**Hand-over after the customer visit: 90 t omnidirectional battery transfer cart**

The customer builds large drums and presses. Moving one between halls now ties up two cranes and a hired trailer. They want a low, flat, trackless battery cart that drives in any direction and turns on the spot fully loaded, run by one person on foot with a remote control.

**Load**
- 90 t, set down by crane on cradles with two feet, each 2.0 m square, 4.2 m between middles.
- Standing test load: 120 t.

**Size**
- At most 9 m long and 3.0 m wide over everything. The cradle must stand no higher than 1.2 m.
- Own mass at most 25 t, for their low-bed trailer.

**Floor and duty**
- Concrete with high spots up to 20 mm and slopes to 2%. In service no wheel may press with more than 85 kN.
- At least 18 m/min loaded, and two hours' driving on a charge.
- Grinding dust everywhere.

**Safety and breakdown**
- People cross the route. Stop functions to ISO 13849-1, PL d.
- A dead cart must not block the hall. Their tug has a drawbar with a 35 mm pin, and one end of the cart is enough.
- There is no pit. They lift with toe jacks whose toe is 130 mm wide and 70 mm high.

**Business**
- About 12 carts a year. The price aim is €260,000, and they have a cheaper offer that can't go sideways.
- We are a heavy plate and machining shop. Nothing longer than 3 m fits on our mills, and twelve a year pays for no dies or patterns.

# The design

## What 90 t does to the floor

With an estimated own mass of 22 t, the cart presses with 112 × 9.81 = 1,099 kN. At 85 kN a wheel that needs at least 13 wheels, evenly loaded. I take sixteen, in eight twin-wheel units: 69 kN on average.

The units stand 650 mm either side of the middle line, at x = 3,200, 1,710, -1,845 and -2,950. The saddles for the cradle's feet are at 1,950 and -2,250, so the rear units take 54% of the payload. Own mass isn't spread evenly either, so I reckon with 65 to 74 kN a wheel. On a 400 × 230 polyurethane tyre, 74 kN is 0.8 N/mm² of diameter times width.

## Ways to go sideways, and other main choices

| Question | Taken | Rejected, and why |
|---|---|---|
| Any direction | Steered twin wheels | Air cushions lose their film at a 20 mm step. Mecanum wheels stand on narrow rollers, and each needs a motor |
| Number of units | Eight | Six: 1,099 / 12 = 92 kN a wheel, over the limit |
| Driven units | The four at the ends, 64 kN of pull | Two give 32 kN, and 44 kN is needed. Eight double the drives for nothing |
| Steering | A motor and toothed ring on each unit | Steering by wheel-speed difference leaves the undriven units unsteered |
| Springing | Linked hydraulic cylinders | Steel springs: staying under 85 kN on a 20 mm spot allows 1.1 kN/mm, so 118 kN of payload sinks them 107 mm |
| Battery | Lead-acid gel, 36 cells, 1.8 t | Lithium is lighter, but the mass limit leaves room and the price aim doesn't |
| Flat seats for the units | Faced bars on a jig, then shims | Milling an 8 m frame: our mills can't, and hiring one costs money on every cart |

## A spine between the wheels

A unit sweeps a circle of 541 mm radius as it steers. That leaves 109 mm each side of the middle line, so the backbone is a narrow box: the 20 mm deck, two 12 mm webs and a 170 × 25 flange, with about 24 mm to the wheels. Cables run inside it.

With 90 t, the bending at the front service bay is 409 kN × 1.865 m - 441 kN × 1.36 m = 163 kNm. The webs are slotted there and the section modulus is about 4.2 million mm³, which gives 39 MPa. Corners of the cross girders will see more, an estimated 105 MPa, to be checked with strain gauges.

Six pairs of bulkheads cross the spine. Two 20 mm beams carry each unit.

## Keeping sixteen wheels on an uneven floor

Each unit stands on two 80 mm plungers. The two units of a corner share their oil, so they bear the same load. At the rear, 135 kN on 10,050 mm² is 134 bar, in cylinders for 250 bar. Two 0.5 l accumulators a corner let the cart sink 8 to 13 mm under load. The stroke is 25 mm up and 30 down.

The plungers only push. Four 80 mm pins in bronze bushes take side loads and tilting. Each axle also rocks 4° on a pin, so both its tyres bear.

## Torque at the wheel and at the ring

| Axis | Needs | Has |
|---|---|---|
| Driven wheel | Slope 2% + rolling 2% of 1,099 kN = 44 kN; over 8 wheels at 0.2 m, 1.1 kNm | 9.55 Nm × 186.7 × 0.9 = 1.6 kNm |
| Steering | Scrub 2 × 74 kN × 0.5 × 57.5 mm = 4.3 kNm, rolling 1.2 kNm; about 6 with friction | 6.4 Nm × 1,646 × 0.8 = 8.4 kNm |

At 3,000 rpm the cart does 20 m/min, and a quarter turn of the units takes about 8 s. The steering pinion presses on the ring with 8.4 / 0.324 = 26 kN, or 39 kN at the driver's limit; its gearbox bears 60 kN radially.

At peak current both kinds of gearbox exceed their lasting torque: 2,460 Nm against 1,800 in steering, 1,375 against 800 in travel. The supplier must confirm these short peaks.

A crossed-roller ring carries each turntable. Each hub runs on two tapered roller bearings.

## Battery, saddles and height

The cells stand in two trays hung through the deck. Their poles end 45 mm above it, hence the vented hatch, whose lid is at 1,025 mm. The saddles reach 1,045 mm, so a cradle passes over the lid.

Two hours at 20 m/min is 2.4 km. On the level that takes 22 kN × 2.4 km = 53 MJ = 15 kWh, or 20 at 75% efficiency; all uphill, 39. The battery holds 57.6 kWh by its rating, and less when emptied in two hours.

## Making twelve a year

| Pieces | Material | Process and what it asks |
|---|---|---|
| Deck, spine, bulkheads, beams, bands | S355 | Laser-cut, welded; deck tapped after welding |
| Saddles | S355 | Laser-cut; rims with rolled corners |
| Skirts, coamings, lid | S235 | Laser-cut; folds where needed |
| Unit plates, 35 to 40 mm | S355 | Plasma-cut; seats milled after welding; under 1.1 m long, so they fit our mills |
| Sleeves, bosses, hubs | S355 | Turned from hollow bar |
| Axles | C45 | Turned in one piece, journals ground |
| Guide and rocker pins | 42CrMo4 | Turned, induction hardened, ground |
| Drive gears | 16MnCr5 | Hobbed, case hardened |
| Encoder pinions | Acetal | Turned, hobbed |
| Cabinet; its door and frame | DC01; S235 | Laser-cut; shell and one side bent |
| Battery trays | S235 | Laser-cut, bent |
| Cooling and back plates, data plate | Aluminium | Laser-cut |
| Busbars; seat shims | Copper; stainless 304 | Laser-cut |
| Mats and cell pads; seals on the tyres | EPDM; felt | Cut from sheet |
| Fuse board | FR4 | Circuit board |

Bought: tyres, bearings, slewing rings, gearmotors, hydraulics, cells, switchgear, drivers and sensors.

## Cables that turn, hoses that don't

The units' cables twist as the wheels steer. About 1.3 m lies in a free loop above each ring, between two grips, and takes 120° of steering each way plus the stroke. The hoses sit above the steering and don't move. Each cylinder has a hose-burst valve.

## Building and servicing it

The frame is welded upside down on its deck, then tapped and painted. Units are built complete, lifted in from below and held by eight M20 bolts each. Hoses, cabinet, cables and batteries follow, then lid and saddles.

Six jack pads sit 82 mm above the floor. A travel gearmotor backs off 57 mm and comes down with its wheel in place. Drivers come out through two covers in the left skirt.

## Check against the brief

- **90 t on two feet 4.2 m apart:** met for strength, with an estimated peak of 105 MPa against a yield strength of at least 345 in S355 up to 40 mm thick; the welds' fatigue is still to be worked out. Saddles 2.2 m square.
- **120 t standing:** to be tested. The estimated peak scales to 140 MPa in S355.
- **Size:** met without the contact edge; 8.10 × 2.70 m over the scanners, load face at 1.045 m. The contact edge, still to come, has (3.0 - 2.6) / 2 = 0.2 m a side; that the cart stops from 20 m/min before such an edge is squeezed flat is still to be shown.
- **Mass 25 t:** 22 t estimated from the pieces drawn; to be weighed.
- **Any direction, on the spot:** met by calculation; steering has 8.4 kNm against about 6, and turns 120° each way.
- **18 m/min and 2% slope:** met; 20 m/min, 64 kN against 44.
- **Two hours:** to be tested; 39 kWh at worst, against 57.6 by the cells' rating. Their maker must first give the capacity over two hours.
- **85 kN a wheel, 20 mm spots:** 74 kN on the flat, about 78 estimated with one unit on a high spot, and 7 more with the load 80 mm to one side; to be tested. Several units on high spots at once must still be reckoned. A foot can stand 100 mm off on its saddle, both sideways and to the rear, which makes 78 + 9 + 2 = 89 kN, and a 2% slope across the cart shifts the load by 20 mm more for each metre of its height. Pressure sensors in the four circuits must bar setting off at a limit below 80 mm, which the tests must set.
- **Dust:** to be tested. Drivers, junction boxes and cabinet fittings are IP65, but the battery hatch is vented, and the steering rings run open and need brushing with grease. The rings' teeth need covers, the vents filters that still pass charging gas, and the gaps in the deck at the battery trays' ends seals.
- **PL d:** components chosen for it, though the radio's stop has no rating yet; the whole to be validated. The radio must be one with its stop certified to PL d.
- **Towing:** met only on the level and while the wheels stand along the cart, by a 36 mm eye at the rear. Missed if it dies with its wheels turned across, or loaded on a 2% slope, which takes up to 32 + 22 = 54 kN and not the 32 reckoned with on the level. The brakes need an outside 24 V supply to release. With the cart chocked and its brakes freed, a portable 72 V battery and driver, plugged in at the service bays, must turn the wheels straight; eye and tug must be proved for 54 kN.
- **Toe jacks:** met at ride height on a flat floor; notches 155 mm wide, pads at 82 mm. Missed at a corner that has lost its oil, which sits 25 mm lower or more, with its pad at 57 mm at best. The pads and their notches must rise by 70 + 20 - 57 = 33 mm, which allows for a high spot under the jack, plus the tilt, still to be worked out.
- **€260,000:** not costed. Lead-acid cells, four driven units, shims and cut plate serve it.

Weak spots, all still open:
- The scanners look out about 0.8 m up and miss a person lying down. There is no contact edge, so the cart moves only while its operator, walking ahead, holds the lever. A contact edge must run low round the skirts and past the cabinet, give way further than the cart takes to stop, and come off at the jack pads and the towing eye. None of the changes called for is drawn in the model below yet; all of them hold up its release.
- The steering motors end 85 mm above the floor, unguarded. The skirts reach down to 60 mm, but there is none below the cabinet, where a guard must keep things on the floor away from the motors.
- The cart stands on rocker pins 1.3 m apart, so loads belong on its middle line. The crane must set down part of the load and hold the rest until the pressure sensors clear it, lest it tip.

design.py (build123d, millimetres) builds the pieces and their assembly, and ends with product, the parts list, where each made piece names the folder of its shop programs. Its other words: bodies: what moves as one, the first standing still; joins: how the copies of a body hold; joints: a tree, each at 0 in the pose drawn; stops: copies that meet at the end of a range; couples: gears, screws, belts and cables; rolls: how it runs on the floor; cables: drawn only; order: each copy with the way it comes from, and how far; show: about six seconds of the product at work; along: threaded on before the wire is fixed; carries: the load of its use; yearly: how many are made in a year; spec: the ratings, loads, sizes and flows of such a product; drives: what moves each axis; tools: tool points with their payload. Part 1 of 4:

FILE: design.py
"""90 t battery transfer cart on eight steered twin-wheel units. X is forward, Y left, Z up."""

from functools import cache
from math import acos, atan2, cos, hypot, pi, radians, sin, sqrt, tan

from build123d import *


# ---- Body
LENGTH, WIDTH, CORNER = 8000, 2600, 140
CLEARANCE = 60
DECK_TOP, DECK_T, DECK_R = 900, 20, 60
DECK_Z = DECK_TOP - DECK_T
LEDGE_Z, LEDGE_T, LEDGE_W = 680, 12, 110
BAND_INSET, BAND_T, BAND_R = 70, 10, 25
BAND_Z = LEDGE_Z + LEDGE_T
BAND_H, BAND_Y = DECK_Z - BAND_Z, WIDTH / 2 - BAND_INSET
SKIRT_INSET, SKIRT_T, SKIRT_R = 4, 8, 10
SKIRT_H, SKIRT_Y = LEDGE_Z - CLEARANCE, WIDTH / 2 - SKIRT_INSET
LEDGE_SEAM = 3660  # butt weld, ground flush
WINDOW_XS, WINDOW_Z, WINDOW_W, WINDOW_H, WINDOW_R = (3175, 1690, -2790), 327, 570, 265, 25
RECESS_REAR, RECESS_FRONT = -1490, -455
JACK_XS, NOTCH_W, NOTCH_H = (2370, -125, -3350), 155, 22
VENT_Y, VENT_Z, VENT_W, VENT_H, VENT_PITCH, VENTS = 585, 498, 385, 32, 62, 4
TIE_SLOT_X, TIE_SLOT_Z, TIE_SLOT_W, TIE_SLOT_H = -3735, 258, 70, 112
RIB_X, RIB_T = 2425, 12
DATA_X, DATA_Z, DATA_W, DATA_H, DATA_T = 3160, 572, 420, 150, 1.5

# ---- Frame under the deck
SPINE_Y, WEB_T, SPINE_Z, FLANGE_W, FLANGE_T = 75, 12, 145, 170, 25  # the flange clears the wheels' sweep by 23 at any ride height
SPINE_END = LENGTH / 2 - LEDGE_W
BULKHEAD_T, BULKHEAD_HOLES, BULKHEAD_HOLE_D, BULKHEAD_HOLE_Z = 12, (330, 1000), 260, 480
LEDGE_PLAY = 1.5  # in a bulkhead's notch, for the rolling tolerance of the ledge's plate
BAY_L, SIDE_POST_Y = 808, 1100
BULKHEAD_XS = (3780, RIB_X, 1000, RECESS_FRONT + BULKHEAD_T / 2, RECESS_FRONT - BAY_L - BULKHEAD_T / 2, -3560)
BAY_XS = [x - (BULKHEAD_T + BAY_L) / 2 for x in BULKHEAD_XS[2:4]]  # service bays, front and rear
# Each pair of bulkheads is one girder across the cart: a diaphragm joins their webs, and the spine's flange their flanges.
CROSS_FLANGE_W, CROSS_FLANGE_END, WELD_LAND = 120, 940, 10
CROSS_FLANGE_SHIFTS = [way * ((CROSS_FLANGE_W - BULKHEAD_T) / 2 - WELD_LAND) for way in (1, 0, 0, 0, 1, -1)]  # away from a wheel's sweep
DUCTS, DUCT_R = [(80, 240, 330), (40, 425, 580), (102, 630, 800)], 12  # a diaphragm's cable ways: width, from and to
TOW_X, TOW_D, TOW_RIM, TOW_POCKET, TOW_POCKET_Z = -3935, 36, 45, 220, 195
BEAM_X, BEAM_T, BEAM_Z, HAUNCH_YS = 480, 20, 600, (800, 950)
BAR_W, BAR_H, BAR_TAP, SHIM_W, SHIM_T = 80, 78, 38, 60, 2
POST, POST_WALL, POST_R = 80, 8, 16
JACK_PAD_W, JACK_PAD_D, JACK_PAD_T = 150, 100, 20
POST_H = SKIRT_H - NOTCH_H - JACK_PAD_T
PORT_D, PORT_Z, LAMP_PORT_Z = 120, 760, 450
TRUNK_Z, TRUNK_W, TRUNK_H = 320, 680, 240
DROP_X, DROP_Y = -620, -170

# ---- Saddles
SADDLE_XS, SADDLE, SADDLE_R, SADDLE_H = (1950, -2250), 2200, 80, 145
MAT_T, SADDLE_T, RIM_T = 12, 15, 8
RIM_H = SADDLE_H - MAT_T - SADDLE_T
RIM_HOLE_D, RIM_HOLE_Y = 30, 900
SADDLE_RIB_YS, SADDLE_RIB_T = (-740, -370, 0, 370, 740), 12
SADDLE_RIB_PLAY = 1.5  # at each end, so that the bent rims drop over the ribs
FOOT_XY, FOOT_W, FOOT_T, WRENCH_D = 930, 120, 25, 64

# ---- Battery hatch
HATCH_L, HATCH_W, LID_TOP, LID_OVER, LID_T, LID_R, LID_LIP = 1480, 2000, 1025, 40, 4, 4, 26
COAMING_T, COAMING_R, COAMING_LIP = 8, 10, 55
COAMING_H = LID_TOP - LID_T - DECK_TOP
BREATHER_X, BREATHER_Z, BREATHER_D = 100, 32, 25
GAS_SLOTS, GAS_SLOT_W, GAS_SLOT_H, GAS_SLOT_PITCH, GAS_SLOT_Z = 9, 190, 34, 215, 90  # 1,100 cm2 of vents under the lid's ends
LID_SCREW_XS, LID_SCREW_IN = (-640, 0, 640), 36
LID_RIB_YS, LID_RIB_L, LID_RIB_H, LID_RIB_T = (-330, 330), 1300, 40, 6
EYE_X, EYE_Y, EYE_THREAD, EYE_BOSS_D, EYE_BOSS_H = 450, 600, 10, 36, 25  # plugged threads for four eyebolts DIN 580

# ---- Battery: 36 cells of 2 V, 800 Ah, in two hanging trays
CELL_L, CELL_W, CELL_H, POLE_Y, POLE_H, POLE_TAP = 155, 198, 545, 55, 20, 18
COLUMNS, ROWS, PAD, PAD_T, PAD_Z = 6, 3, 460, 8, 30  # the cells stand wall to wall, packed by rubber pads
TRAY_X, TRAY_Y, TRAY_Z = 150, 540, 375
TRAY_L, TRAY_T, TRAY_R, TRAY_LIP, TRAY_BOLT_X, TRAY_BOLT_Y = 980, 5, 6, 55, 400, 345
TRAY_W, TRAY_END_X = ROWS * CELL_W + 2 * (PAD_T + TRAY_T), COLUMNS * CELL_L / 2 + PAD_T
TRAY_RIB_L, TRAY_RIB_H, TRAY_RIB_T = TRAY_W - 2 * (TRAY_T + TRAY_R), 50, 6  # one under each column
POLE_Z = TRAY_Z + TRAY_T + CELL_H + POLE_H
LINK_W, LINK_T, LINK_EYE, LINK_BOW = 36, 6, 21, 12
LUG_REACH, LUG_BARREL_R, LUG_BARREL_L = 66, 12, 36
PACK_FUSE_X, PACK_FUSE_Z, PACK_LEAD_X, PACK_COLLAR_D = 645, 57, 25, 30  # outside the left coaming
SHORT_LINK, LONG_LINK = CELL_W - 2 * POLE_Y, CELL_L

# ---- Wheel units: the four at the ends drive. Two stations stand under each saddle, and a tyre bears 65 to 74 kN at 90 t.
FRONT_X, MIDDLE_X, REAR_X = 3200, 1710, -2950
THIRD_X, UNIT_Y = -1845, 650  # the third station lies behind the cabinet's end
STATIONS = {"front": FRONT_X, "rear": REAR_X, "middle": MIDDLE_X, "third": THIRD_X}
UNITS = {f"{station} {hand}": (x, side * UNIT_Y) for station, x in STATIONS.items() for hand, side in (("left", 1), ("right", -1))}
DRIVEN_UNITS = 4
STEER, ROCK = 120, 4  # each way
STROKE, REBOUND = 25, 30  # up and down from the loaded height
PRESS, BUSH_FIT, RUN, SLIP, CONE_FIT, WELD_FIT = 0.1, 0.06, 0.08, 0.04, 0.02, 0.2  # fits, on the diameter
BUSH_PLAY = 0.2  # off a pin that runs dry in a bush; pressing closes the bush by 0.06, which leaves 0.14

# Wheel. Names that end in _S are measured along the axle from the unit's middle.
WHEEL_D, TYRE_W, TYRE_S = 400, 230, 275
AXLE_Z = WHEEL_D / 2
COVER_D, COVER_T = 345, 8
COVER_S = TYRE_S + TYRE_W
# Hub and bearings
HUB_D, TYRE_BAND_D, HUB_PILOT_D, HUB_PILOT_L, COVER_PCD = 285, 320, 190, 6, 230
HUB_S, HUB_L = TYRE_S - HUB_PILOT_L, TYRE_W + HUB_PILOT_L
INNER_BEARING, INNER_S = (110, 170, 38, 29), 295  # 32022 X: bore, outside, width, cup width
OUTER_BEARING, OUTER_S = (100, 150, 32, 24), 467  # 32020 X
LAND_D, SEAL_W, NUT_THREAD, NUT_PITCH, NUT_D, NUT_W = 140, 15, 90, 2, 120, 26
NUT_PCD, NUT_HOLE, NUT_SCREW = 106, 8, 4
ORING_D, ORING_CORD, GROOVE_DEPTH = 160, 4, 3.1
HUB_OUTSIDE = [(HUB_PILOT_D - SLIP, HUB_PILOT_L), (HUB_D + PRESS, TYRE_W)]  # the tyre is sold another 0.2 under this seat
HUB_BORE = [(INNER_BEARING[1] - PRESS, 64), (152, 40), (136, 62), (OUTER_BEARING[1] - PRESS, 70 - GROOVE_DEPTH),
            (ORING_D + 2 * ORING_CORD - 0.4, GROOVE_DEPTH)]

# Axle
CARRIER_D, CARRIER_S, CARRIER_FLAT, CARRIER_FLAT_L, CARRIER_PCD = 220, 210, 70, 200, 175
RELIEF_W, CENTRE_D = 5, 12
# The cups turn under the load and are pressed; the cones stand still and slide, so that the locknut can set them.
JOURNAL = [(LAND_D - 0.15, INNER_S - CARRIER_S), (INNER_BEARING[0] - CONE_FIT, 45), (104, 90),
           (OUTER_BEARING[0] - CONE_FIT, 35), (NUT_THREAD - 4, RELIEF_W), (NUT_THREAD, 22)]
CARRIER = [*JOURNAL[::-1], (CARRIER_D, 2 * CARRIER_S), *JOURNAL]
CARRIER_END = CARRIER_S + sum(length for _, length in JOURNAL)
PIN_D, PIN_L, PIN_END, ROCKER_BUSH_D, THRUST_D, THRUST_T, END_PLAY = 80, 246, 128, 90, 130, 5, 1
KEEPER_W, KEEPER_H, KEEPER_T, KEEPER_Z, KEEPER_SCREW_Y, KEEPER_SCREW_Z = 110, 45, 8, 30, 35, 56
KEEPER_SLOT = KEEPER_T + 0.6

# Travel drive
TRAVEL_MODULE, GEAR_TEETH, TRAVEL_TEETH, TRAVEL_RATIO, BACKLASH = 5, 56, 24, 80, 0.25
MOTOR_X = TRAVEL_MODULE * (GEAR_TEETH + TRAVEL_TEETH) / 2
GEAR_FACE, GEAR_BOSS, GEAR_BOSS_D, GEAR_RECESS_D, GEAR_PCD, GEAR_BOLTS = 36, 10, 260, 240, 220, 8
GEAR_S = TYRE_S - GEAR_FACE - GEAR_BOSS
MOTOR_PLATE_T, MOTOR_PLATE_R, MOTOR_PLATE_NOSE = 15, 160, 112
GUARD_INSET, GUARD_T, GUARD_H, SEAM = 6, 3, 43, 1
CASE_BORE, FELT_BORE, FELT_D, FELT_T = 296, 297, 317, 5  # the felt turns with the tyre, squeezed by 1 on the case's lid
NIPPLE_THREAD, NIPPLE_TAP, CASE_NIPPLE = 8, 12, (MOTOR_X + 93, 0)
CBORE_DEPTH, BOLT_TAP = 12.5, 28  # for M12 bolts
COVER_SINK, COVER_TAP, KEEPER_TAP, STEER_TAP, ENCODER_TAP = 18, 18, 22, 24, 15
WASHER_D, WASHER_T, RECESS_D, RECESS_DEPTH = 66, 5, 70, 14
QUENCH_R, SPLINE_R = 0.8, 0.5  # in the inside corners of case-hardened gears
# Gearmotors: flange, spigot and its length, bolt circle, body, lengths, shoulder, pinion width, and the ISO 14 spline (root, tip, width)
TRAVEL = dict(flange=160, spigot=135, nose=10, pcd=185, body=140, gearbox=140, stator=175, shoulder=12, face=43, spline=(42, 48, 8))
STEERING = dict(flange=210, spigot=170, nose=40, pcd=250, body=200, gearbox=150, stator=140, shoulder=44, face=62, spline=(52, 60, 10))
GEARBOX_FLANGE_T, MOTOR_D, ROTOR_D, ROTOR_SHAFT, BRAKE_L, FEEDBACK_L, MOTOR_SOCKET = 16, 130, 70, 22, 45, 35, 95
# With its wheel in place, a travel gearmotor backs off this far and is lowered; the other motor plate stands 60 behind its brake.
BACK_OFF = TRAVEL["shoulder"] + TRAVEL["face"] + 2

# Turntable and steering
TABLE_Z, TABLE_T, TABLE_R, NOSE_R, TAIL_R, PILOT = 455, 40, 260, 140, 60, 3
LUG_X, LUG_T, LUG_R, LUG_Y, LUG_KNEE = CARRIER_FLAT + THRUST_T + END_PLAY / 2, 40, 85, 145, 135
LUG_H = TABLE_Z - AXLE_Z
LUG_WINDOW_Z, LUG_WINDOW_W, LUG_WINDOW_H = 190, 120, 56
STOP_WEB_Y, STOP_WEB_T = 125, 20
STOP_WEB_H = round(LUG_H - CARRIER_D / 2 / cos(radians(ROCK)) - STOP_WEB_Y * tan(radians(ROCK)), 1)
RING_BORE, RING_SPLIT, RING_D, RING_H, RING_STEP, RING_FACE = 398, 490, 602, 75, 10, 60
INNER_PCD, OUTER_PCD, RING_BOLTS, RING_TAP = 434, 566, 12, 42
RING_Z = TABLE_Z + TABLE_T - PILOT
RING_NIPPLE, GREASE_HOLE = (0, INNER_PCD / 2), 6.8
STEER_MODULE, RING_TEETH, STEER_TEETH, ENCODER_TEETH, STEER_RATIO = 6, 108, 21, 22, 320
STEER_X = STEER_MODULE * (RING_TEETH + STEER_TEETH) / 2
ENCODER_X = -STEER_MODULE * (RING_TEETH + ENCODER_TEETH) / 2
ENCODER_NECK, ENCODER_PCD, ENCODER_SHAFT, ENCODER_FLAT, ENCODER_SHOULDER = 40, 80, 12, 5, 45
ENCODER_FACE, ENCODER_BOSS, ENCODER_BOSS_D = 20, 20, 44
ZERO_AT, ZERO_THREAD, ZERO_L, ZERO_MARK = (-165, -70), 18, 120, 30
STOP_R, STOP_T, STOP_W, STOP_L, TAIL_X = 490, 25, 60, 45, 460  # the blocks meet 8 degrees past the controller's limit

# Suspension. Each unit stands on two plunger cylinders; the four of a corner share their oil, so its two units bear the same
SEAT, SEAT_T, SEAT_R, SEAT_BORE = 790, 40, 100, 240
SEAT_Z = RING_Z + RING_H - PILOT
GUIDE_XY = 275
MOUNT_L, MOUNT_W, MOUNT_T, MOUNT_BOLT_X, MOUNT_BOLT_YS = 940, SEAT, 35, BEAM_X - BAR_W / 2, (-330, -150, 150, 330)
MOUNT_TOP = DECK_Z - BAR_H - SHIM_T
MOUNT_Z, SPRING_Z = MOUNT_TOP - MOUNT_T, SEAT_Z + SEAT_T
RIDE = MOUNT_Z - SPRING_Z
CYLINDER_X, PLUNGER_D, BARREL_D, BARREL_L, BARREL_BASE, BARREL_PCD, CYLINDER_TAP = 310, 80, 120, 125, 25, 84, 18
PLUNGER_L = RIDE - BARREL_BASE - STROKE - 3  # the guides' stops end the stroke before the cylinder does
OIL_D, OIL_Z, UNION_AF, UNION_L, BURST_VALVE_L = 8, 15, 19, 20, 34
BLOCK_Y, BLOCK_L, BLOCK_W, BLOCK_H, BLOCK_SCREW_X, BLOCK_PORT_X, GALLERY_Z = 340, 120, 70, 80, 20, 45, 57
ACCUMULATOR_D, ACCUMULATOR_L, ACCUMULATOR_THREAD, ACCUMULATOR_STUD = 106, 150, 18, 12
LOOP_R, LOOP_SIDE, LOOP_Z, GRIP_BORE, GRIP_SQUEEZE = 190, 200, 690, 48, 1.5  # the cables' loop between the guides
GUIDE_D, GUIDE_SEAT_D, GUIDE_HEAD_D, GUIDE_HEAD_T, GUIDE_THREAD, GUIDE_TAP = 80, 82, 92, 5, 16, 30
GUIDE_L = MOUNT_TOP + REBOUND - SEAT_Z
SLEEVE_D, SLEEVE_NECK, GUIDE_BUSH_D, GUIDE_BUSH_L, BOSS_H = 110, 105, 90, 120, 45
# Each neck is welded all round in a bevel 10 deep, which is ground flush and left undrawn
SLEEVE = [(SLEEVE_D, RIDE - STROKE - BOSS_H), (SLEEVE_NECK - WELD_FIT, MOUNT_T)]
BOSS = [(SLEEVE_NECK - WELD_FIT, SEAT_T), (SLEEVE_D, BOSS_H)]
SLEEVE_L, BOSS_L = (sum(length for _, length in steps) for steps in (SLEEVE, BOSS))
BOSS_BORE = [(GUIDE_HEAD_D, GUIDE_HEAD_T), (GUIDE_SEAT_D, BOSS_L - GUIDE_HEAD_T)]
GUIDE = [(GUIDE_HEAD_D - 1, GUIDE_HEAD_T), (GUIDE_SEAT_D + PRESS, BOSS_L - GUIDE_HEAD_T), (GUIDE_D - BUSH_PLAY, GUIDE_L - BOSS_L)]
REBOUND_D, REBOUND_T = 125, 12  # the washers hold the cylinders when these are pumped out against the relief valve

# ---- Drivers, in two service bays behind covers in the left skirt
BAY_Z, BAY_W, BAY_H = 420, 780, 440
BAY_COVER_W, BAY_COVER_H, BAY_COVER_T, BAY_SCREW_XS, BAY_SCREW_Y = 820, 500, 3, (-385, -130, 130, 385), 235
BAY_VENT_W, BAY_VENT_H, BAY_VENT_PITCH, BAY_VENT_ROWS = 200, 8, 30, 11
COOLER_L, COOLER_H, COOLER_T, COOLER_Y, COOLER_Z, COOLER_SCREW_X, COOLER_SCREW_Y = 770, 330, 10, 1120, 465, 315, 145
DRIVER_RAIL_W, JUNCTION_X, JUNCTION_W, DRIVER_XS = 40, 52, 96, (140, 210, 280, 350)
DRIVER_W, DRIVER_H, DRIVER_D, EAR_T, EAR_Y, SOCKET_L = 60, 190, 130, 4, 114, 10
SUPPLY_SOCKET = (0, DRIVER_H / 2 + SOCKET_L, 24)
MOTOR_OUTLET, SENSOR_INLET = ((x, -DRIVER_H / 2 - SOCKET_L, 45) for x in (-14, 18))

# ---- Cabinet. Its own x runs along the cart, y up and z from the back wall toward the door.
CABINET_X, CABINET_Y, CABINET_Z, CABINET_W, CABINET_H = -960, -950, 410, 970, 490
CABINET_D, CABINET_T, CABINET_R, FRAME_T, FRAME_RIM, DOOR_GAP, DOOR_T = 300, 3, 3, 6, 40, 6, 6
DOOR_Z = CABINET_D + FRAME_T + DOOR_GAP
DOOR_FACE = DOOR_Z + DOOR_T
GASKET_W, GASKET_T, GASKET_WALL = 12, DOOR_GAP + 0.6, 1.5  # hollow, 8 high when free; the shut door squeezes it with 160 N in all
LATCHES, CAM_L, CAM_T, CAM_RAMP, CAM_SQUARE = [(425, -150), (425, 150)], 45, 4, 2.5, 8
LATCH_GRIP = DOOR_FACE - CABINET_D
DOOR_RIB_YS, DOOR_RIB_L, DOOR_RIB_H, DOOR_SWING = (-140, 140), 800, 30, 170
HINGE_YS, HINGE_X, HINGE_L, HINGE_SCREW, HINGE_RISE = (-122, 122), -492, 70, 22, 12
FITTING_XS, FITTING_Y, FITTING_D, FITTING_PCD, FITTING_HOLE, FITTING_T = (-165, 295), -35, 190, 160, 112, 10
DOOR_GLANDS, KEY_AT, RESET_AT = [(-290, -185), (185, -185)], (385, -185), (245, 172)
# Inside the cabinet
BEVEL, BEVEL_FOOT = 82, 25  # the rear inner corner is cut off, clear of the third right unit's wheels
RAIL_W, RAIL_T, RAIL_YS, CABINET_BOLT_XS = 60, 20, (-90, 180), (-270, 410)
PANEL_W, PANEL_H, PANEL_T, PANEL_X, PANEL_Y = 820, 310, 10, 20, 45
STUD_XS, STUD_YS, STUD_L, STUD_FOOT_D, STUD_FOOT_T, SOCKET_ROOM, SEAL_T = (-365, 410), (-40, 145), 20, 11, 3.5, 26, 1.5
PANEL_FACE = CABINET_T + PANEL_T
ENTRY_X, ENTRY_Y, ENTRY_W, ENTRY_H, ENTRY_T, ENTRY_SLOT = 65, -195, 680, 80, 12, 36
ENTRY_SCREW_XS, ENTRY_SCREW_Y = (-330, -110, 110, 330), 30
FEED_XS, MINUS_X, FUSE_X = [-248 + 45 * k for k in range(4)], -70, 90
SIGNAL_XS = [172 + 16 * k for k in range(14)]
DISTRIBUTOR_X, DISTRIBUTOR_W, TERMINALS_X, BRAKE_SWITCH_X, POWER_Y, POWER_EAR = -158, 225, 276, -315, -20, 72
# The heavy terminals all face the door, at one height: busbars join the upper row, and the battery's lugs lie on the lower.
BASE_H, STUD_H, BUS_Y, BATTERY_LUG_Y, BUS_W, BUS_T, BUS_SPAN = 66, 4, 22, -45, 40, LINK_T, 55
CONTACTOR_X, CONTACTOR_W, FUSE_CASE_X, FUSE_CASE_W = (MINUS_X + FUSE_X) / 2, 90, FUSE_X + 22, 88
BUS_XS, BUS_Z = (MINUS_X + BUS_SPAN / 2, FUSE_X - BUS_SPAN / 2), BASE_H + STUD_H
DISTRIBUTOR_H, COIL_H, COIL_Y, FUSE_CASE_H, BRAKE_SWITCH_H = 110, 120, -42, 105, 80
DIN_Y, DIN_X, DIN_L, DIN_SCREW = 130, -100, 480, 230
CONVERTER_X, PLC_X, RADIO_X, SAFETY_X = -275, -165, -62, 45
BOARD_X, BOARD_Y, BOARD_W, BOARD_H, BOARD_T, BOARD_HOLE_X, BOARD_HOLE_Y, PILLAR_L = 270, 130, 220, 90, 1.6, 105, 40, 10
BOARD_SUPPLY, BOARD_PLUG_XS, BOARD_PLUG_Y = (-102, 12), [17 * k for k in range(-5, 6) if k], -30

# ---- Fittings on the body
HOOD_W, HOOD_H, HOOD_D, HOOD_T, HOOD_R, SIDE_SCANNER_X = 200, 150, 75, 4, 4, -125
SCANNER_SCREW_OUT, SCANNER_SCREW_UPS, SCANNER_LEAD_UP = 35, (45, 115), 35
YOKE_SHIM_D, YOKE_SHIM_T, YOKE_TAP = 16, 2, 16  # shims fill the room between yoke and cheeks
YOKE_W = HOOD_W - 2 * (HOOD_T + YOKE_SHIM_T)
SCANNER_OUT, SCANNER_R, SCANNER_UP = 78, 40, 60  # the beam turns just clear of the hood's cheeks, and sees along the whole side
BUTTON_Z, BUTTON_HOLE, BUTTON_THREAD = 520, 22.5, 22
LAMP_X, AERIAL_X, LAMP_Z = 2545, -940, 778
HORN_Y, HORN_Z, HORN_EAR = 665, 500, 65
STRAP_Y, STRAP_W, STRAP_T, STRAP_Z, STRAP_CLAMP = 190, 90, 5, 100, 8

# ---- Screws: 10.9 in the running gear, 8.8 elsewhere, stainless on door, lid, covers and hoods. All have a locking and sealing patch on the thread.
PITCH = {3: 0.5, 5: 0.8, 6: 1, 8: 1.25, 10: 1.5, 12: 1.75, 16: 2, 18: 1, 20: 2.5, 24: 3}
THROUGH = {3: 3.2, 5: 5.5, 6: 6.6, 8: 9, 10: 11, 12: 13.5, 16: 17.5, 20: 22, 24: 26}
SCREWS = {
    "Unit bolt": ("ISO4762", 20, 65), "Rebound bolt": ("ISO4017", GUIDE_THREAD, 35), "Ring bolt": ("ISO4762", 16, 60),
    "Gearbox bolt": ("ISO4762", 12, 35), "Pinion bolt": ("ISO4017", 12, 25), "Motor plate bolt": ("ISO4762", 12, 35),
    "Flange bolt": ("ISO4762", 12, 30), "Cylinder screw": ("ISO4762", 10, 50),
    "Gear bolt": ("ISO4762", 12, 55), "Cover screw": ("ISO10642", 8, 20), "Keeper screw": ("ISO4017", 10, 25),
    "Encoder screw": ("ISO4762", 6, 16), "Set screw": ("ISO4026", 6, 16), "Saddle bolt": ("ISO4017", 24, 45),
    "Lid screw": ("ISO7380", 8, 12), "Lid plug": ("ISO7380", EYE_THREAD, 20), "Bay screw": ("ISO7380", 8, 12), "Tray bolt": ("ISO4017", 12, 20),
    "Cooler screw": ("ISO4762", 8, 20), "Driver screw": ("ISO4762", 6, 12), "Cabinet bolt": ("ISO4017", 10, 20),
    "Latch screw": ("ISO4762", 6, 12), "Fitting screw": ("ISO4762", 6, 16), "Hinge screw": ("ISO7380", 6, 16),
    "Entry screw": ("ISO4762", 5, 25), "Panel screw": ("ISO4762", 6, 12), "Rail screw": ("ISO7045", 5, 8),
    "Board screw": ("ISO7045", 3, 6), "Scanner screw": ("ISO4762", 10, 20), "Horn screw": ("ISO4762", 8, 16),
    "Strap screw": ("ISO4017", 8, 16),
}

ON_BASE = (Align.CENTER, Align.CENTER, Align.MIN)
UNDER = (Align.CENTER, Align.CENTER, Align.MAX)
X, Y, Z = Vector(1, 0, 0), Vector(0, 1, 0), Vector(0, 0, 1)


# ---------------------------------------------------------------- Patterns and sketches

def circle(pcd, count, start=0, centre=(0, 0)):
    """Points on a bolt circle."""
    angles = [radians(start + 360 * k / count) for k in range(count)]
    return [(centre[0] + pcd / 2 * cos(a), centre[1] + pcd / 2 * sin(a)) for a in angles]


def corners(x, y):
    return [(x, y), (-x, y), (-x, -y), (x, -y)]


def level(points, z):
    return [(x, y, z) for x, y in points]


def facing(at, normal, x_dir=None):
    return Plane(origin=at, x_dir=x_dir, z_dir=normal).location


def plan(inset):
    """The corners of one end of the body in plan, so far inside the outline."""
    x, y, cut = LENGTH / 2 - inset, WIDTH / 2 - inset, CORNER - inset * (2 - sqrt(2))
    return [(x - cut, -y), (x, cut - y), (x, y - cut), (x - cut, y)]


def end_line(inset, thickness):
    """The middle line of an end plate. Its wings meet the side plates at the inner corner, and the weld fills the vee."""
    (x, y), out = plan(inset + thickness)[-1], thickness / 2 / sqrt(2)
    return [(x + out, -y - out), *plan(inset + thickness / 2)[1:3], (x + out, y + out)]


def folded(line, thickness, radius, plane=Plane.XY):
    """The section of a bent sheet, from its middle line and its inside radius."""
    with BuildSketch(plane) as section:
        with BuildLine():
            FilletPolyline(*line, radius=radius + thickness / 2)
        trace(line_width=thickness)
    return section.sketch


def stepped(steps, lead, side=1):
    """Corners (r, z) of a shaft (side 1) or a bore (side -1) from (diameter, length) steps, chamfered at each proud edge."""
    points, z = [], 0
    for k, (d, length) in enumerate(steps):
        drops = [side * (d - steps[n][0]) / 2 if 0 <= n < len(steps) else 9 * lead for n in (k - 1, k + 1)]
        first, last = (min(lead, round(drop / 2, 1)) if drop > 0 and d else 0 for drop in drops)
        points += [(d / 2 - side * first, z), (d / 2, z + first)] if first else [(d / 2, z)]
        z += length
        points += [(d / 2, z - last), (d / 2 - side * last, z)] if last else [(d / 2, z)]
    return points


def half_section(*points):
    with BuildSketch(Plane.XZ) as section:
        with BuildLine():
            Polyline(*points, close=True)
        make_face()
    return section.sketch


def turned(outside, bore=None, lead=1):
    """The half section of a turned piece."""
    return half_section(*stepped(outside, lead), *stepped(bore or [(0, sum(n for _, n in outside))], lead, -1)[::-1])


def gear(module, count, z=0):
    """Involute teeth of 20 degrees as a hob leaves them, the first on +x."""
    angle, pitch, corner = radians(20), module * count / 2, 0.2 * module
    base, root, tip, depth = pitch * cos(angle), pitch - 1.25 * module, pitch + module, 1.25 * module - corner
    land = (pi * module / 2 + BACKLASH) / 2 - depth * tan(angle) - corner / cos(angle)

    def flank(r):
        roll = acos(min(base / r, 1))
        return r, (pi * module / 2 - BACKLASH) / (2 * pitch) + tan(angle) - angle - tan(roll) + roll

    def root_fillet(normal):
        along, out = depth / tan(normal), pitch - depth - corner * sin(normal)
        return hypot(out, along + corner * cos(normal)), pi / count - atan2(along + corner * cos(normal), out) + (along - land) / pitch

    def at(r, turn):
        return r * cos(turn), r * sin(turn)

    start = root_fillet(angle)[0]
    foot = [root_fillet(radians(normal)) for normal in (90, 65, 45, 32, 25)] + [flank(start)]
    face = [flank(start + (tip - start) * share) for share in (0, 0.1, 0.3, 0.6, 1)]
    with BuildLine() as tooth:
        for side in (-1, 1):
            for curve in (foot, face):
                Spline(*[at(r, side * turn) for r, turn in curve])
        RadiusArc(at(tip, -face[-1][1]), at(*face[-1]), -tip)
        RadiusArc(at(*foot[0]), at(root, 2 * pi / count - foot[0][1]), -root)
    with BuildSketch(Plane.XY.offset(z)) as outline:
        add(Face(Wire([edge.rotate(Axis.Z, 360 * k / count) for k in range(count) for edge in tooth.edges()])), clean=False)
    return outline.sketch


def spline(size, z=0, play=0):
    """A straight-sided spline to ISO 14, eight teeth."""
    root, tip, width = (n - play for n in size)
    with BuildSketch(Plane.XY.offset(z)) as outline:
        with PolarLocations(0, 4, angular_range=180):
            Rectangle(2 * tip, width)
        Circle(tip / 2, mode=Mode.INTERSECT)
        Circle(root / 2)
        fillet(outline.vertices().group_by(SortBy.DISTANCE)[-1], SPLINE_R)
    return outline.sketch


def pear(big, small, apart):
    """Two circles on the x axis and the tangents between them."""
    lean = acos((big - small) / apart)
    with BuildSketch() as outline:
        with BuildLine():
            heel = CenterArc((0, 0), big, lean * 180 / pi, 360 - lean * 360 / pi)
            nose = CenterArc((apart, 0), small, -lean * 180 / pi, lean * 360 / pi)
            Line(heel @ 1, nose @ 0)
            Line(nose @ 1, heel @ 0)
        make_face()
    return outline.sketch


def tapped(d, depth):
    """A blind thread at each current location, drilled three pitches deeper."""
    CounterBoreHole((d - PITCH[d]) / 2, d / 2, depth, depth + 3 * PITCH[d])


def round_edges(piece, d, z):
    """Those of that diameter at that height."""
    return [edge for edge in piece.edges().filter_by(GeomType.CIRCLE) if abs(edge.radius - d / 2) + abs(edge.arc_center.Z - z) < 0.01]


def lead_in(d, size=1):
    """A bore through the piece, chamfered at each current location."""
    CounterSinkHole(d / 2, d / 2 + size, counter_sink_angle=90)


GUIDE_SPOTS = corners(GUIDE_XY, GUIDE_XY)
BARREL_SCREWS, BLOCK_SCREWS = circle(BARREL_PCD, 2, 90), [(-BLOCK_SCREW_X, 0), (BLOCK_SCREW_X, 0)]
HYDRAULIC_SCREWS = [spot for side in (1, -1) for spot in circle(BARREL_PCD, 2, side * 45, (side * CYLINDER_X, 0))] + [(x, BLOCK_Y) for x, _ in BLOCK_SCREWS]
MOUNT_BOLTS = [(x, y) for x in (-MOUNT_BOLT_X, MOUNT_BOLT_X) for y in MOUNT_BOLT_YS]
INNER_BOLTS, OUTER_BOLTS = circle(INNER_PCD, RING_BOLTS, 15), circle(OUTER_PCD, RING_BOLTS, 15)
STEER_BOLTS, TRAVEL_BOLTS = circle(STEERING["pcd"], 4, 45, (STEER_X, 0)), circle(TRAVEL["pcd"], 4, 45, (MOTOR_X, 0))
ENCODER_SCREWS = circle(ENCODER_PCD, 3, 60, (ENCODER_X, 0))
CARRIER_BOLTS, GEAR_HOLES, COVER_SCREWS = circle(CARRIER_PCD, 6, 30), circle(GEAR_PCD, GEAR_BOLTS), circle(COVER_PCD, 6)
# Holes that hold the thick plates down on the mill
CLAMP_HOLE = 6.6
SEAT_CLAMPS, TABLE_CLAMPS = corners(330, 140) + corners(140, 330), corners(TABLE_R, 120)
MOUNT_CLAMPS = corners(360, 150) + corners(140, 340)
KEEPER_SCREWS = [(-KEEPER_SCREW_Y, KEEPER_SCREW_Z), (KEEPER_SCREW_Y, KEEPER_SCREW_Z)]
SADDLE_FEET, TRAY_BOLTS = corners(FOOT_XY, FOOT_XY), corners(TRAY_BOLT_X, TRAY_BOLT_Y)
DECK_SADDLE_HOLES = [(x + dx, dy) for x in SADDLE_XS for dx, dy in SADDLE_FEET]
DECK_TRAY_HOLES = [(TRAY_X + dx, y + dy) for y in (TRAY_Y, -TRAY_Y) for dx, dy in TRAY_BOLTS]
LID_SCREWS = [(x, side * (HATCH_W / 2 - LID_SCREW_IN)) for x in LID_SCREW_XS for side in (-1, 1)]
LID_EYES, COOLER_SCREWS = corners(EYE_X, EYE_Y), corners(COOLER_SCREW_X, COOLER_SCREW_Y)
BAY_SCREWS = [(x, y) for x in BAY_SCREW_XS for y in (-BAY_SCREW_Y, BAY_SCREW_Y)]
SKIRT_TAPS = [(x + dx, BAY_Z + dy) for x in BAY_XS for dx, dy in BAY_SCREWS]
DRIVER_EARS, POWER_EARS = [(0, -EAR_Y), (0, EAR_Y)], [(0, -POWER_EAR), (0, POWER_EAR)]
COOLER_TAPS = [(half * x, y) for half in (-1, 1) for x in (JUNCTION_X, *DRIVER_XS) for _, y in DRIVER_EARS]
HORN_SCREWS = [(HORN_Y, HORN_Z - HORN_EAR), (HORN_Y, HORN_Z + HORN_EAR)]
STRAP_SCREWS = [(STRAP_Y - STRAP_W / 4, STRAP_Z), (STRAP_Y + STRAP_W / 4, STRAP_Z)]
CABINET_BOLTS = [(x, y) for x in CABINET_BOLT_XS for y in RAIL_YS]
RAIL_X = BAY_XS[1] - CABINET_X
ENTRY_SCREWS = [(ENTRY_X + x, ENTRY_Y + y) for x in ENTRY_SCREW_XS for y in (-ENTRY_SCREW_Y, ENTRY_SCREW_Y)]
STUDS = [(x, y) for x in STUD_XS for y in STUD_YS]
PACK_FUSE_SCREWS = [(y - PACK_FUSE_X, 0, PACK_FUSE_Z) for _, y in POWER_EARS]
FITTING_SCREWS = [spot for x in FITTING_XS for spot in circle(FITTING_PCD, 6, 0, (x, FITTING_Y))]
FRAME_HINGE_SCREWS, DOOR_HINGE_SCREWS = ([(HINGE_X + side * HINGE_SCREW, y + dy) for y in HINGE_YS for dy in (-HINGE_SCREW, HINGE_SCREW)] for side in (-1, 1))
PANEL_SCREWS = [(x, POWER_Y + dy) for x in (DISTRIBUTOR_X, CONTACTOR_X, FUSE_CASE_X, TERMINALS_X, BRAKE_SWITCH_X) for _, dy in POWER_EARS]
BATTERY_LUGS = [(FUSE_X, BATTERY_LUG_Y), (MINUS_X, BATTERY_LUG_Y)]
HEAVY_TERMINALS = [(x + end * BUS_SPAN / 2, BUS_Y) for x in BUS_XS for end in (-1, 1)] + BATTERY_LUGS
RAIL_SCREWS = [(DIN_X - DIN_SCREW, DIN_Y), (DIN_X + DIN_SCREW, DIN_Y)]
BOARD_HOLES = [(x, y) for x in (-BOARD_HOLE_X, 0, BOARD_HOLE_X) for y in (-BOARD_HOLE_Y, BOARD_HOLE_Y)]
PILLARS = [(BOARD_X + x, BOARD_Y + y) for x, y in BOARD_HOLES]

# Middle lines of the bent pieces
BAND_LINE, SKIRT_LINE = end_line(BAND_INSET, BAND_T), end_line(SKIRT_INSET, SKIRT_T)
BAND_END, SKIRT_END = plan(BAND_INSET + BAND_T)[0][0], plan(SKIRT_INSET + SKIRT_T)[0][0]
END_FACE = Plane.YZ.offset(LENGTH / 2 - SKIRT_INSET)
RIM_HALF, HOOD_HALF, TRAY_HALF = (SADDLE - RIM_T) / 2, (HOOD_W - HOOD_T) / 2, (TRAY_W - TRAY_T) / 2
RIM_LINE = [(RIM_HALF, 0), (RIM_HALF, RIM_HALF), (-RIM_HALF, RIM_HALF), (-RIM_HALF, 0)]
HOOD_LINE = [(HOOD_HALF, 0), (HOOD_HALF, HOOD_H - HOOD_T / 2), (-HOOD_HALF, HOOD_H - HOOD_T / 2), (-HOOD_HALF, 0)]
TRAY_RIM, TRAY_EDGE = DECK_TOP - TRAY_Z + TRAY_T / 2, TRAY_W / 2 + TRAY_LIP
TRAY_LINE = [(-TRAY_EDGE, TRAY_RIM), (-TRAY_HALF, TRAY_RIM), (-TRAY_HALF, TRAY_T / 2), (TRAY_HALF, TRAY_T / 2), (TRAY_HALF, TRAY_RIM), (TRAY_EDGE, TRAY_RIM)]
COAMING_LINE = [(COAMING_T / 2, 0), (COAMING_T / 2, COAMING_H - COAMING_T / 2), (COAMING_LIP, COAMING_H - COAMING_T / 2)]
SHELL_HALF = (CABINET_H - CABINET_T) / 2
SHELL_LINE = [(-SHELL_HALF, CABINET_D), (-SHELL_HALF, CABINET_T / 2), (SHELL_HALF, CABINET_T / 2), (SHELL_HALF, CABINET_D)]
BEVEL_X, BEVEL_SHIFT = CABINET_T - CABINET_W / 2, CABINET_T / 2 * tan(radians(45 / 2))
BEVEL_EDGE = [(BEVEL_X + BEVEL, 0), (BEVEL_X + BEVEL, BEVEL_FOOT), (BEVEL_X, BEVEL_FOOT + BEVEL), (BEVEL_X, CABINET_D)]
BEVEL_LINE = [(x - CABINET_T / 2, z - BEVEL_SHIFT * (0 < z < CABINET_D)) for x, z in BEVEL_EDGE]
LID_X, LID_Y, LID_NOTCH = HATCH_L / 2 + LID_OVER, HATCH_W / 2 + LID_OVER, LID_T + LID_R + 2

# Each stop button stands in the middle of a cut corner.
BUTTON_X, BUTTON_Y = ((a + b) / 2 for a, b in zip(*plan(SKIRT_INSET)[2:]))


# ---------------------------------------------------------------- Frame: one weldment, MAG fillet welds

def make_deck():
    with BuildPart() as deck:
        with BuildSketch() as outline:
            Rectangle(LENGTH, WIDTH)
            chamfer(outline.vertices(), CORNER)
            fillet(outline.vertices(), DECK_R)
            with Locations((TRAY_X, TRAY_Y), (TRAY_X, -TRAY_Y)):  # battery wells
                RectangleRounded(TRAY_L + 30, TRAY_W + 2 * TRAY_R + 4, 12, mode=Mode.SUBTRACT)
        extrude(amount=DECK_T)
        with Locations((DROP_X, DROP_Y)):
            Hole(PORT_D / 2)
        with Locations(*DECK_SADDLE_HOLES):
            Hole(24 / 2)
        with Locations(*DECK_TRAY_HOLES):
            Hole(12 / 2)
    return deck.part


def make_spine_web():
    """One side of the box girder, which is also the cable duct."""
    with BuildPart() as web:
        with BuildSketch():
            with Locations((0, SPINE_Z)):
                Rectangle(2 * SPINE_END, DECK_Z - SPINE_Z, align=(Align.CENTER, Align.MIN))
            with Locations((0, BAND_Z)):
                Rectangle(LENGTH - 2 * (BAND_INSET + BAND_T), BAND_H, align=(Align.CENTER, Align.MIN))
            with Locations(*[(x, TRUNK_Z) for x in BAY_XS]):
                SlotOverall(TRUNK_W, TRUNK_H, mode=Mode.SUBTRACT)
        extrude(amount=WEB_T)
        with Locations(*[(x, PORT_Z) for x in STATIONS.values()]):
            Hole(PORT_D / 2)
        with Locations((LAMP_X, LAMP_PORT_Z)):
            Hole(BUTTON_HOLE / 2)
    return web.part


def make_spine_flange():
    """Its rear end is the eye for a drawbar."""
    with BuildPart() as flange:
        with BuildSketch() as outline:
            with Locations((SPINE_END, 0)):
                Rectangle(SPINE_END - TOW_X + TOW_RIM, FLANGE_W, align=(Align.MAX, Align.CENTER))
            fillet(outline.vertices().group_by(Axis.X)[0], TOW_RIM)
        extrude(amount=FLANGE_T)
        with Locations((TOW_X, 0)):
            Hole(TOW_D / 2)
    return flange.part


def make_diaphragm():
    """Carries a pair of bulkheads through the spine. The trim on the edges of its cable ways is left undrawn"""
    with BuildPart() as diaphragm:
        with BuildSketch():
            with Locations((0, SPINE_Z)):
                Rectangle(2 * (SPINE_Y - WEB_T), DECK_Z - SPINE_Z, align=(Align.CENTER, Align.MIN))
            for width, low, high in DUCTS:
                with Locations((0, (low + high) / 2)):
                    RectangleRounded(width, high - low, DUCT_R, mode=Mode.SUBTRACT)
        extrude(amount=BULKHEAD_T)
    return diaphragm.part


def make_bulkhead_flange():
    """Butt welded right through to the spine's flange; the bevel is left undrawn"""
    with BuildPart() as flange:
        with BuildSketch() as outline:
            with Locations((0, FLANGE_W / 2)):
                Rectangle(CROSS_FLANGE_W, CROSS_FLANGE_END - FLANGE_W / 2, align=(Align.CENTER, Align.MIN))
            fillet(outline.vertices().group_by(Axis.Y)[-1], WELD_LAND)
        extrude(amount=FLANGE_T)
    return flange.part


def make_bulkhead():
    ledge, band, skirt, notch = WIDTH / 2 - LEDGE_W, BAND_Y - BAND_T, SKIRT_Y - SKIRT_T, LEDGE_Z - LEDGE_PLAY
    with BuildPart() as bulkhead:
        with BuildSketch():
            Polygon((SPINE_Y, SPINE_Z), (skirt, SPINE_Z), (skirt, notch), (ledge, notch), (ledge, BAND_Z), (band, BAND_Z), (band, DECK_Z), (SPINE_Y, DECK_Z), align=None)
        extrude(amount=BULKHEAD_T)
        with Locations(*[(y, BULKHEAD_HOLE_Z) for y in BULKHEAD_HOLES]):
            Hole(BULKHEAD_HOLE_D / 2)
    return bulkhead.part


def make_horn_bulkhead():
    with BuildPart() as bulkhead:
        add(make_bulkhead())
        with Locations(*HORN_SCREWS):
            Hole(8 / 2)
    return bulkhead.part


def make_cabinet_bulkhead():
    """Cut back to pass behind and over the cabinet."""
    back, band = -CABINET_Y - 4, BAND_Y - BAND_T
    with BuildPart() as bulkhead:
        with BuildSketch():
            Polygon((SPINE_Y, SPINE_Z), (back, SPINE_Z), (back, BAND_Z), (band, BAND_Z), (band, DECK_Z), (SPINE_Y, DECK_Z), align=None)
        extrude(amount=BULKHEAD_T)
        with Locations((BULKHEAD_HOLES[0], BULKHEAD_HOLE_Z)):
            Hole(BULKHEAD_HOLE_D / 2)
    return bulkhead.part


def make_side_post():
    """Stands behind the skirt where a wheel or the battery leaves no room for a bulkhead."""
    with BuildPart() as post:
        with Locations((SIDE_POST_Y, SPINE_Z)):
            Box(SKIRT_Y - SKIRT_T - SIDE_POST_Y, LEDGE_Z - SPINE_Z, BULKHEAD_T, align=Align.MIN)
    return post.part


def make_cross_beam():
    band = BAND_Y - BAND_T
    with BuildPart() as beam:
        with BuildSketch():
            Polygon((SPINE_Y, BEAM_Z), (HAUNCH_YS[0], BEAM_Z), (HAUNCH_YS[1], BAND_Z), (band, BAND_Z), (band, DECK_Z), (SPINE_Y, DECK_Z), align=None)
        extrude(amount=BEAM_T)
    return beam.part


def make_seat_bar():
    """A wheel unit bolts up against two of these. They are faced first, and held in one plane by a jig plate while they are welded in."""
    with BuildPart() as bar:
        Box(BAR_W, MOUNT_W, BAR_H, align=ON_BASE)
        with Locations(*[facing((0, y, 0), (0, 0, -1)) for y in MOUNT_BOLT_YS]):
            tapped(20, BAR_TAP)
    return bar.part


def make_seat_shim():
    """Takes up what welding leaves between the two bars of a unit; its thickness is chosen at fitting, and drawn as nominal."""
    with BuildPart() as shim:
        Box(SHIM_W, MOUNT_W, SHIM_T, align=ON_BASE)
        with Locations(*[(0, y) for y in MOUNT_BOLT_YS]):
            Hole(THROUGH[20] / 2)
    return shim.part


def side_band(*holes):
    with BuildSketch() as outline:
        Rectangle(2 * BAND_END, BAND_H, align=(Align.CENTER, Align.MIN))
        with Locations((SIDE_SCANNER_X, SCANNER_LEAD_UP), *[(x, LAMP_Z - BAND_Z) for x in holes]):
            Circle(BUTTON_HOLE / 2, mode=Mode.SUBTRACT)
    return outline.sketch


def make_right_band():
    with BuildPart() as band:
        extrude(side_band(LAMP_X, AERIAL_X), BAND_T)
    return band.part


def make_left_band():
    with BuildPart() as band:
        extrude(side_band(LAMP_X), BAND_T)
    return band.part


def make_end_band():
    with BuildPart() as band:
        extrude(folded(BAND_LINE, BAND_T, BAND_R), BAND_H, dir=(0, 0, 1))
        with Locations(facing((LENGTH / 2 - BAND_INSET, 0, SCANNER_LEAD_UP), (1, 0, 0))):
            Hole(BUTTON_HOLE / 2, 2 * BAND_T)
    return band.part


def make_side_ledge():
    with BuildPart() as ledge:
        Box(2 * LEDGE_SEAM, LEDGE_W, LEDGE_T, align=ON_BASE)
    return ledge.part


def make_end_ledge():
    outer, inner = WIDTH / 2, WIDTH / 2 - LEDGE_W
    with BuildPart() as ledge:
        with BuildSketch():
            Polygon((LEDGE_SEAM, -outer), *plan(0), (LEDGE_SEAM, outer), (LEDGE_SEAM, inner), *plan(LEDGE_W)[::-1], (LEDGE_SEAM, -inner), align=None)
        extrude(amount=LEDGE_T)
    return ledge.part


def make_band_rib():
    with BuildPart() as rib:
        Box(BAND_INSET - SKIRT_INSET, BAND_H, RIB_T, align=(Align.MIN, Align.MIN, Align.MIN))
    return rib.part


def side_skirt(start, end):
    """A length of skirt with the wheel windows and jacking notches that fall in it."""
    with BuildSketch() as outline:
        with Locations((start, CLEARANCE)):
            Rectangle(end - start, SKIRT_H, align=(Align.MIN, Align.MIN))
        with Locations(*[(x, WINDOW_Z) for x in WINDOW_XS if start < x < end]):
            RectangleRounded(WINDOW_W, WINDOW_H, WINDOW_R, mode=Mode.SUBTRACT)
        with Locations(*[(x, CLEARANCE) for x in JACK_XS if start < x < end]):
            RectangleRounded(NOTCH_W, 2 * NOTCH_H, 5, mode=Mode.SUBTRACT)
        if start < TIE_SLOT_X:
            with Locations((TIE_SLOT_X, TIE_SLOT_Z)):
                RectangleRounded(TIE_SLOT_W, TIE_SLOT_H, 15, mode=Mode.SUBTRACT)
    return outline.sketch


def make_right_front_skirt():
    with BuildPart() as skirt:
        extrude(side_skirt(RECESS_FRONT, SKIRT_END), SKIRT_T)
    return skirt.part


def make_right_rear_skirt():
    with BuildPart() as skirt:
        extrude(side_skirt(-SKIRT_END, RECESS_REAR), SKIRT_T)
    return skirt.part

def make_left_skirt():
    """Windows and notches as on the right, a window for the third unit, and the two service bays"""
    with BuildPart() as skirt:
        with BuildSketch():
            add(side_skirt(-SKIRT_END, SKIRT_END))
            with Locations((THIRD_X, WINDOW_Z)):
                RectangleRounded(WINDOW_W, WINDOW_H, WINDOW_R, mode=Mode.SUBTRACT)
            with Locations(*[(x, BAY_Z) for x in BAY_XS]):
                RectangleRounded(BAY_W, BAY_H, 10, mode=Mode.SUBTRACT)
        extrude(amount=SKIRT_T)
        with Locations(*SKIRT_TAPS):
            Hole(8 / 2)
    return skirt.part


def end_skirt():
    with BuildPart() as skirt:
        extrude(folded(SKIRT_LINE, SKIRT_T, SKIRT_R, Plane.XY.offset(CLEARANCE)), SKIRT_H, dir=(0, 0, 1))
        with Locations(*[facing((BUTTON_X, side * BUTTON_Y, BUTTON_Z), (1, side, 0)) for side in (-1, 1)]):
            Hole(BUTTON_HOLE / 2, 2 * SKIRT_T)
    return skirt.part


def make_rear_skirt():
    """As the front, without the vents, and with a pocket for the drawbar"""
    with BuildPart() as skirt:
        add(end_skirt())
        with BuildSketch(END_FACE):
            with Locations((0, TOW_POCKET_Z)):
                RectangleRounded(TOW_POCKET, TOW_POCKET, WINDOW_R)
        extrude(amount=-SKIRT_T, mode=Mode.SUBTRACT)
    return skirt.part


def make_front_skirt():
    with BuildPart() as skirt:
        add(end_skirt())
        with BuildSketch(END_FACE):
            with Locations((VENT_Y, VENT_Z)), GridLocations(0, VENT_PITCH, 1, VENTS):
                SlotOverall(VENT_W, VENT_H)
            with Locations(*STRAP_SCREWS):
                Circle(8 / 2)
        extrude(amount=-SKIRT_T, mode=Mode.SUBTRACT)
    return skirt.part


def make_jack_post():
    with BuildPart() as post:
        with BuildSketch():
            RectangleRounded(POST, POST, POST_R)
            RectangleRounded(POST - 2 * POST_WALL, POST - 2 * POST_WALL, POST_R - POST_WALL, mode=Mode.SUBTRACT)
        extrude(amount=POST_H)
    return post.part


def make_jack_pad():
    with BuildPart() as pad:
        Box(JACK_PAD_W, JACK_PAD_D, JACK_PAD_T, align=ON_BASE)
        Hole(JACK_PAD_T / 2)  # drains the post
    return pad.part


def make_cabinet_rail():
    with BuildPart() as rail:
        with Locations((RAIL_X, 0, 0)):
            Box(BAY_L, RAIL_W, RAIL_T, align=ON_BASE)
        with Locations(*[(x, 0) for x in CABINET_BOLT_XS]):
            Hole(10 / 2)
    return rail.part


def make_driver_rail():
    with BuildPart() as rail:
        Box(BAY_L, DRIVER_RAIL_W, RAIL_T, align=ON_BASE)
        with Locations((-COOLER_SCREW_X, 0), (COOLER_SCREW_X, 0)):
            Hole(8 / 2)
    return rail.part


def make_service_cover():
    with BuildPart() as cover:
        with BuildSketch():
            RectangleRounded(BAY_COVER_W, BAY_COVER_H, 10)
            with GridLocations(BAY_VENT_W + BAY_VENT_PITCH, BAY_VENT_PITCH, 3, BAY_VENT_ROWS):
                SlotOverall(BAY_VENT_W, BAY_VENT_H, mode=Mode.SUBTRACT)
        extrude(amount=BAY_COVER_T)
        with Locations(*BAY_SCREWS):
            Hole(THROUGH[8] / 2)
    return cover.part


def make_scanner_hood():
    with BuildPart() as hood:
        extrude(folded(HOOD_LINE, HOOD_T, HOOD_R), HOOD_D, dir=(0, 0, 1))
        with Locations(*[facing((0, up, SCANNER_SCREW_OUT), (1, 0, 0)) for up in SCANNER_SCREW_UPS]):
            Hole(THROUGH[10] / 2)
    return hood.part


def make_data_plate():
    with BuildPart() as plate:
        with BuildSketch():
            RectangleRounded(DATA_W, DATA_H, 5)
        extrude(amount=DATA_T)
    return plate.part


# ---------------------------------------------------------------- Saddles

def saddle_top():
    with BuildSketch() as outline:
        RectangleRounded(SADDLE, SADDLE, SADDLE_R)
        with Locations(*SADDLE_FEET):  # for the socket wrench
            Circle(WRENCH_D / 2, mode=Mode.SUBTRACT)
    return outline.sketch


def make_saddle_plate():
    with BuildPart() as plate:
        extrude(saddle_top(), SADDLE_T)
    return plate.part


def make_saddle_mat():
    with BuildPart() as mat:
        extrude(saddle_top(), MAT_T)
    return mat.part


def make_saddle_rim():
    with BuildPart() as rim:
        extrude(folded(RIM_LINE, RIM_T, SADDLE_R - RIM_T), RIM_H, dir=(0, 0, 1))
        with Locations(*[facing((end * SADDLE / 2, RIM_HOLE_Y, RIM_H / 2), (end, 0, 0)) for end in (1, -1)]):  # for lifting hooks
            Hole(RIM_HOLE_D / 2, 2 * RIM_T)
    return rim.part


def make_saddle_rib():
    with BuildPart() as rib:
        Box(SADDLE - 2 * (RIM_T + SADDLE_RIB_PLAY), RIM_H, SADDLE_RIB_T, align=(Align.CENTER, Align.MIN, Align.MIN))
    return rib.part


def make_saddle_foot():
    with BuildPart() as foot:
        with Locations((0, -FOOT_W / 2, 0)):
            Box(FOOT_W, SADDLE / 2 - RIM_T - FOOT_XY + FOOT_W / 2, FOOT_T, align=(Align.CENTER, Align.MIN, Align.MIN))
        Hole(THROUGH[24] / 2)
    return foot.part


# ---------------------------------------------------------------- Hatch and battery

def make_side_coaming():
    with BuildPart() as coaming:
        extrude(folded(COAMING_LINE, COAMING_T, COAMING_R, Plane.YZ), HATCH_L / 2 - COAMING_T, both=True)
        with Locations(*[(x, LID_SCREW_IN) for x in LID_SCREW_XS]):
            Hole(8 / 2)
        with Locations(facing((-BREATHER_X, 0, BREATHER_Z), (0, 1, 0))):  # breather
            Hole(BREATHER_D / 2)
    return coaming.part


def make_fuse_coaming():
    with BuildPart() as coaming:
        add(make_side_coaming())
        with Locations(*[facing(at, -Y) for at in PACK_FUSE_SCREWS]):
            Hole(6 / 2, COAMING_T)
        with Locations(*[facing((dx - PACK_FUSE_X, 0, PACK_FUSE_Z), -Y) for dx in (-PACK_LEAD_X, PACK_LEAD_X)]):
            Hole(PACK_COLLAR_D / 2 + 1, COAMING_T)
    return coaming.part


def make_end_coaming():
    with BuildPart() as coaming:
        Box(HATCH_W, COAMING_H, COAMING_T, align=(Align.CENTER, Align.MIN, Align.MIN))
        with BuildSketch():
            with Locations((0, GAS_SLOT_Z)), GridLocations(GAS_SLOT_PITCH, 0, GAS_SLOTS, 1):
                SlotOverall(GAS_SLOT_W, GAS_SLOT_H)
        extrude(amount=COAMING_T, mode=Mode.SUBTRACT)
    return coaming.part


def make_hatch_lid():
    drop = LID_T - LID_LIP
    with BuildPart() as lid:
        for plane, half, run in ((Plane.XZ, LID_X, LID_Y), (Plane.YZ, LID_Y, LID_X)):
            edge = half - LID_T / 2
            extrude(folded([(-edge, drop), (-edge, LID_T / 2), (edge, LID_T / 2), (edge, drop)], LID_T, LID_R, plane), run - LID_NOTCH, both=True)
        with Locations(*LID_SCREWS):
            Hole(THROUGH[8] / 2)
        with Locations(*LID_EYES):
            Hole(THROUGH[EYE_THREAD] / 2)
    return lid.part


def make_lid_boss():
    return washer(EYE_THREAD, EYE_BOSS_D, EYE_BOSS_H)


def make_lid_rib():
    with BuildPart() as rib:
        Box(LID_RIB_L, LID_RIB_H, LID_RIB_T, align=(Align.CENTER, Align.MAX, Align.MIN))
    return rib.part


def make_battery_tray():
    with BuildPart() as tray:
        extrude(folded(TRAY_LINE, TRAY_T, TRAY_R, Plane.YZ), TRAY_L / 2, both=True)
        with Locations(*TRAY_BOLTS):
            Hole(THROUGH[12] / 2)
    return tray.part


def make_tray_end():
    wall = DECK_TOP - TRAY_Z - TRAY_T - TRAY_R
    with BuildPart() as end:
        with BuildSketch() as outline:
            Rectangle(TRAY_W - 2 * TRAY_T, wall, align=(Align.CENTER, Align.MIN))
            fillet(outline.vertices().group_by(Axis.Y)[0], TRAY_R)
            with Locations((0, wall)):  # lifting eye
                SlotOverall(180, 90, rotation=90)
        extrude(amount=TRAY_T)
        with Locations((0, wall + 50)):
            Hole(36 / 2)
    return end.part


def make_tray_rib():
    with BuildPart() as rib:
        Box(TRAY_RIB_L, TRAY_RIB_H, TRAY_RIB_T, align=(Align.CENTER, Align.MAX, Align.MIN))
    return rib.part


def make_cell_pad():
    with BuildPart() as pad:
        Box(PAD, PAD, PAD_T, align=(Align.CENTER, Align.MIN, Align.MIN))
    return pad.part


def link(span):
    """Insulated copper braid with pressed eyes; its bow lets the poles move."""
    middle, end, foot = LINK_T / 2, (span + LINK_W) / 2, span / 2 - LINK_EYE
    with BuildPart() as braid:
        extrude(folded([(-end, middle), (-foot, middle), (0, middle + LINK_BOW), (foot, middle), (end, middle)], LINK_T, LINK_T, Plane.XZ), LINK_W / 2, both=True)
        with Locations((-span / 2, 0), (span / 2, 0)):
            Hole(THROUGH[10] / 2)
    return braid.part


def make_cell():
    with BuildPart() as cell:
        with BuildSketch():
            RectangleRounded(CELL_L, CELL_W, 6)
        extrude(amount=CELL_H)
        with Locations((0, 0, CELL_H)):
            Cylinder(14, 8, align=ON_BASE)  # valve
        with Locations((0, -POLE_Y, CELL_H), (0, POLE_Y, CELL_H)):
            Cylinder(18, POLE_H, align=ON_BASE)
        with Locations((0, -POLE_Y, CELL_H + POLE_H), (0, POLE_Y, CELL_H + POLE_H)):
            Hole(10 / 2, POLE_TAP)
    return cell.part
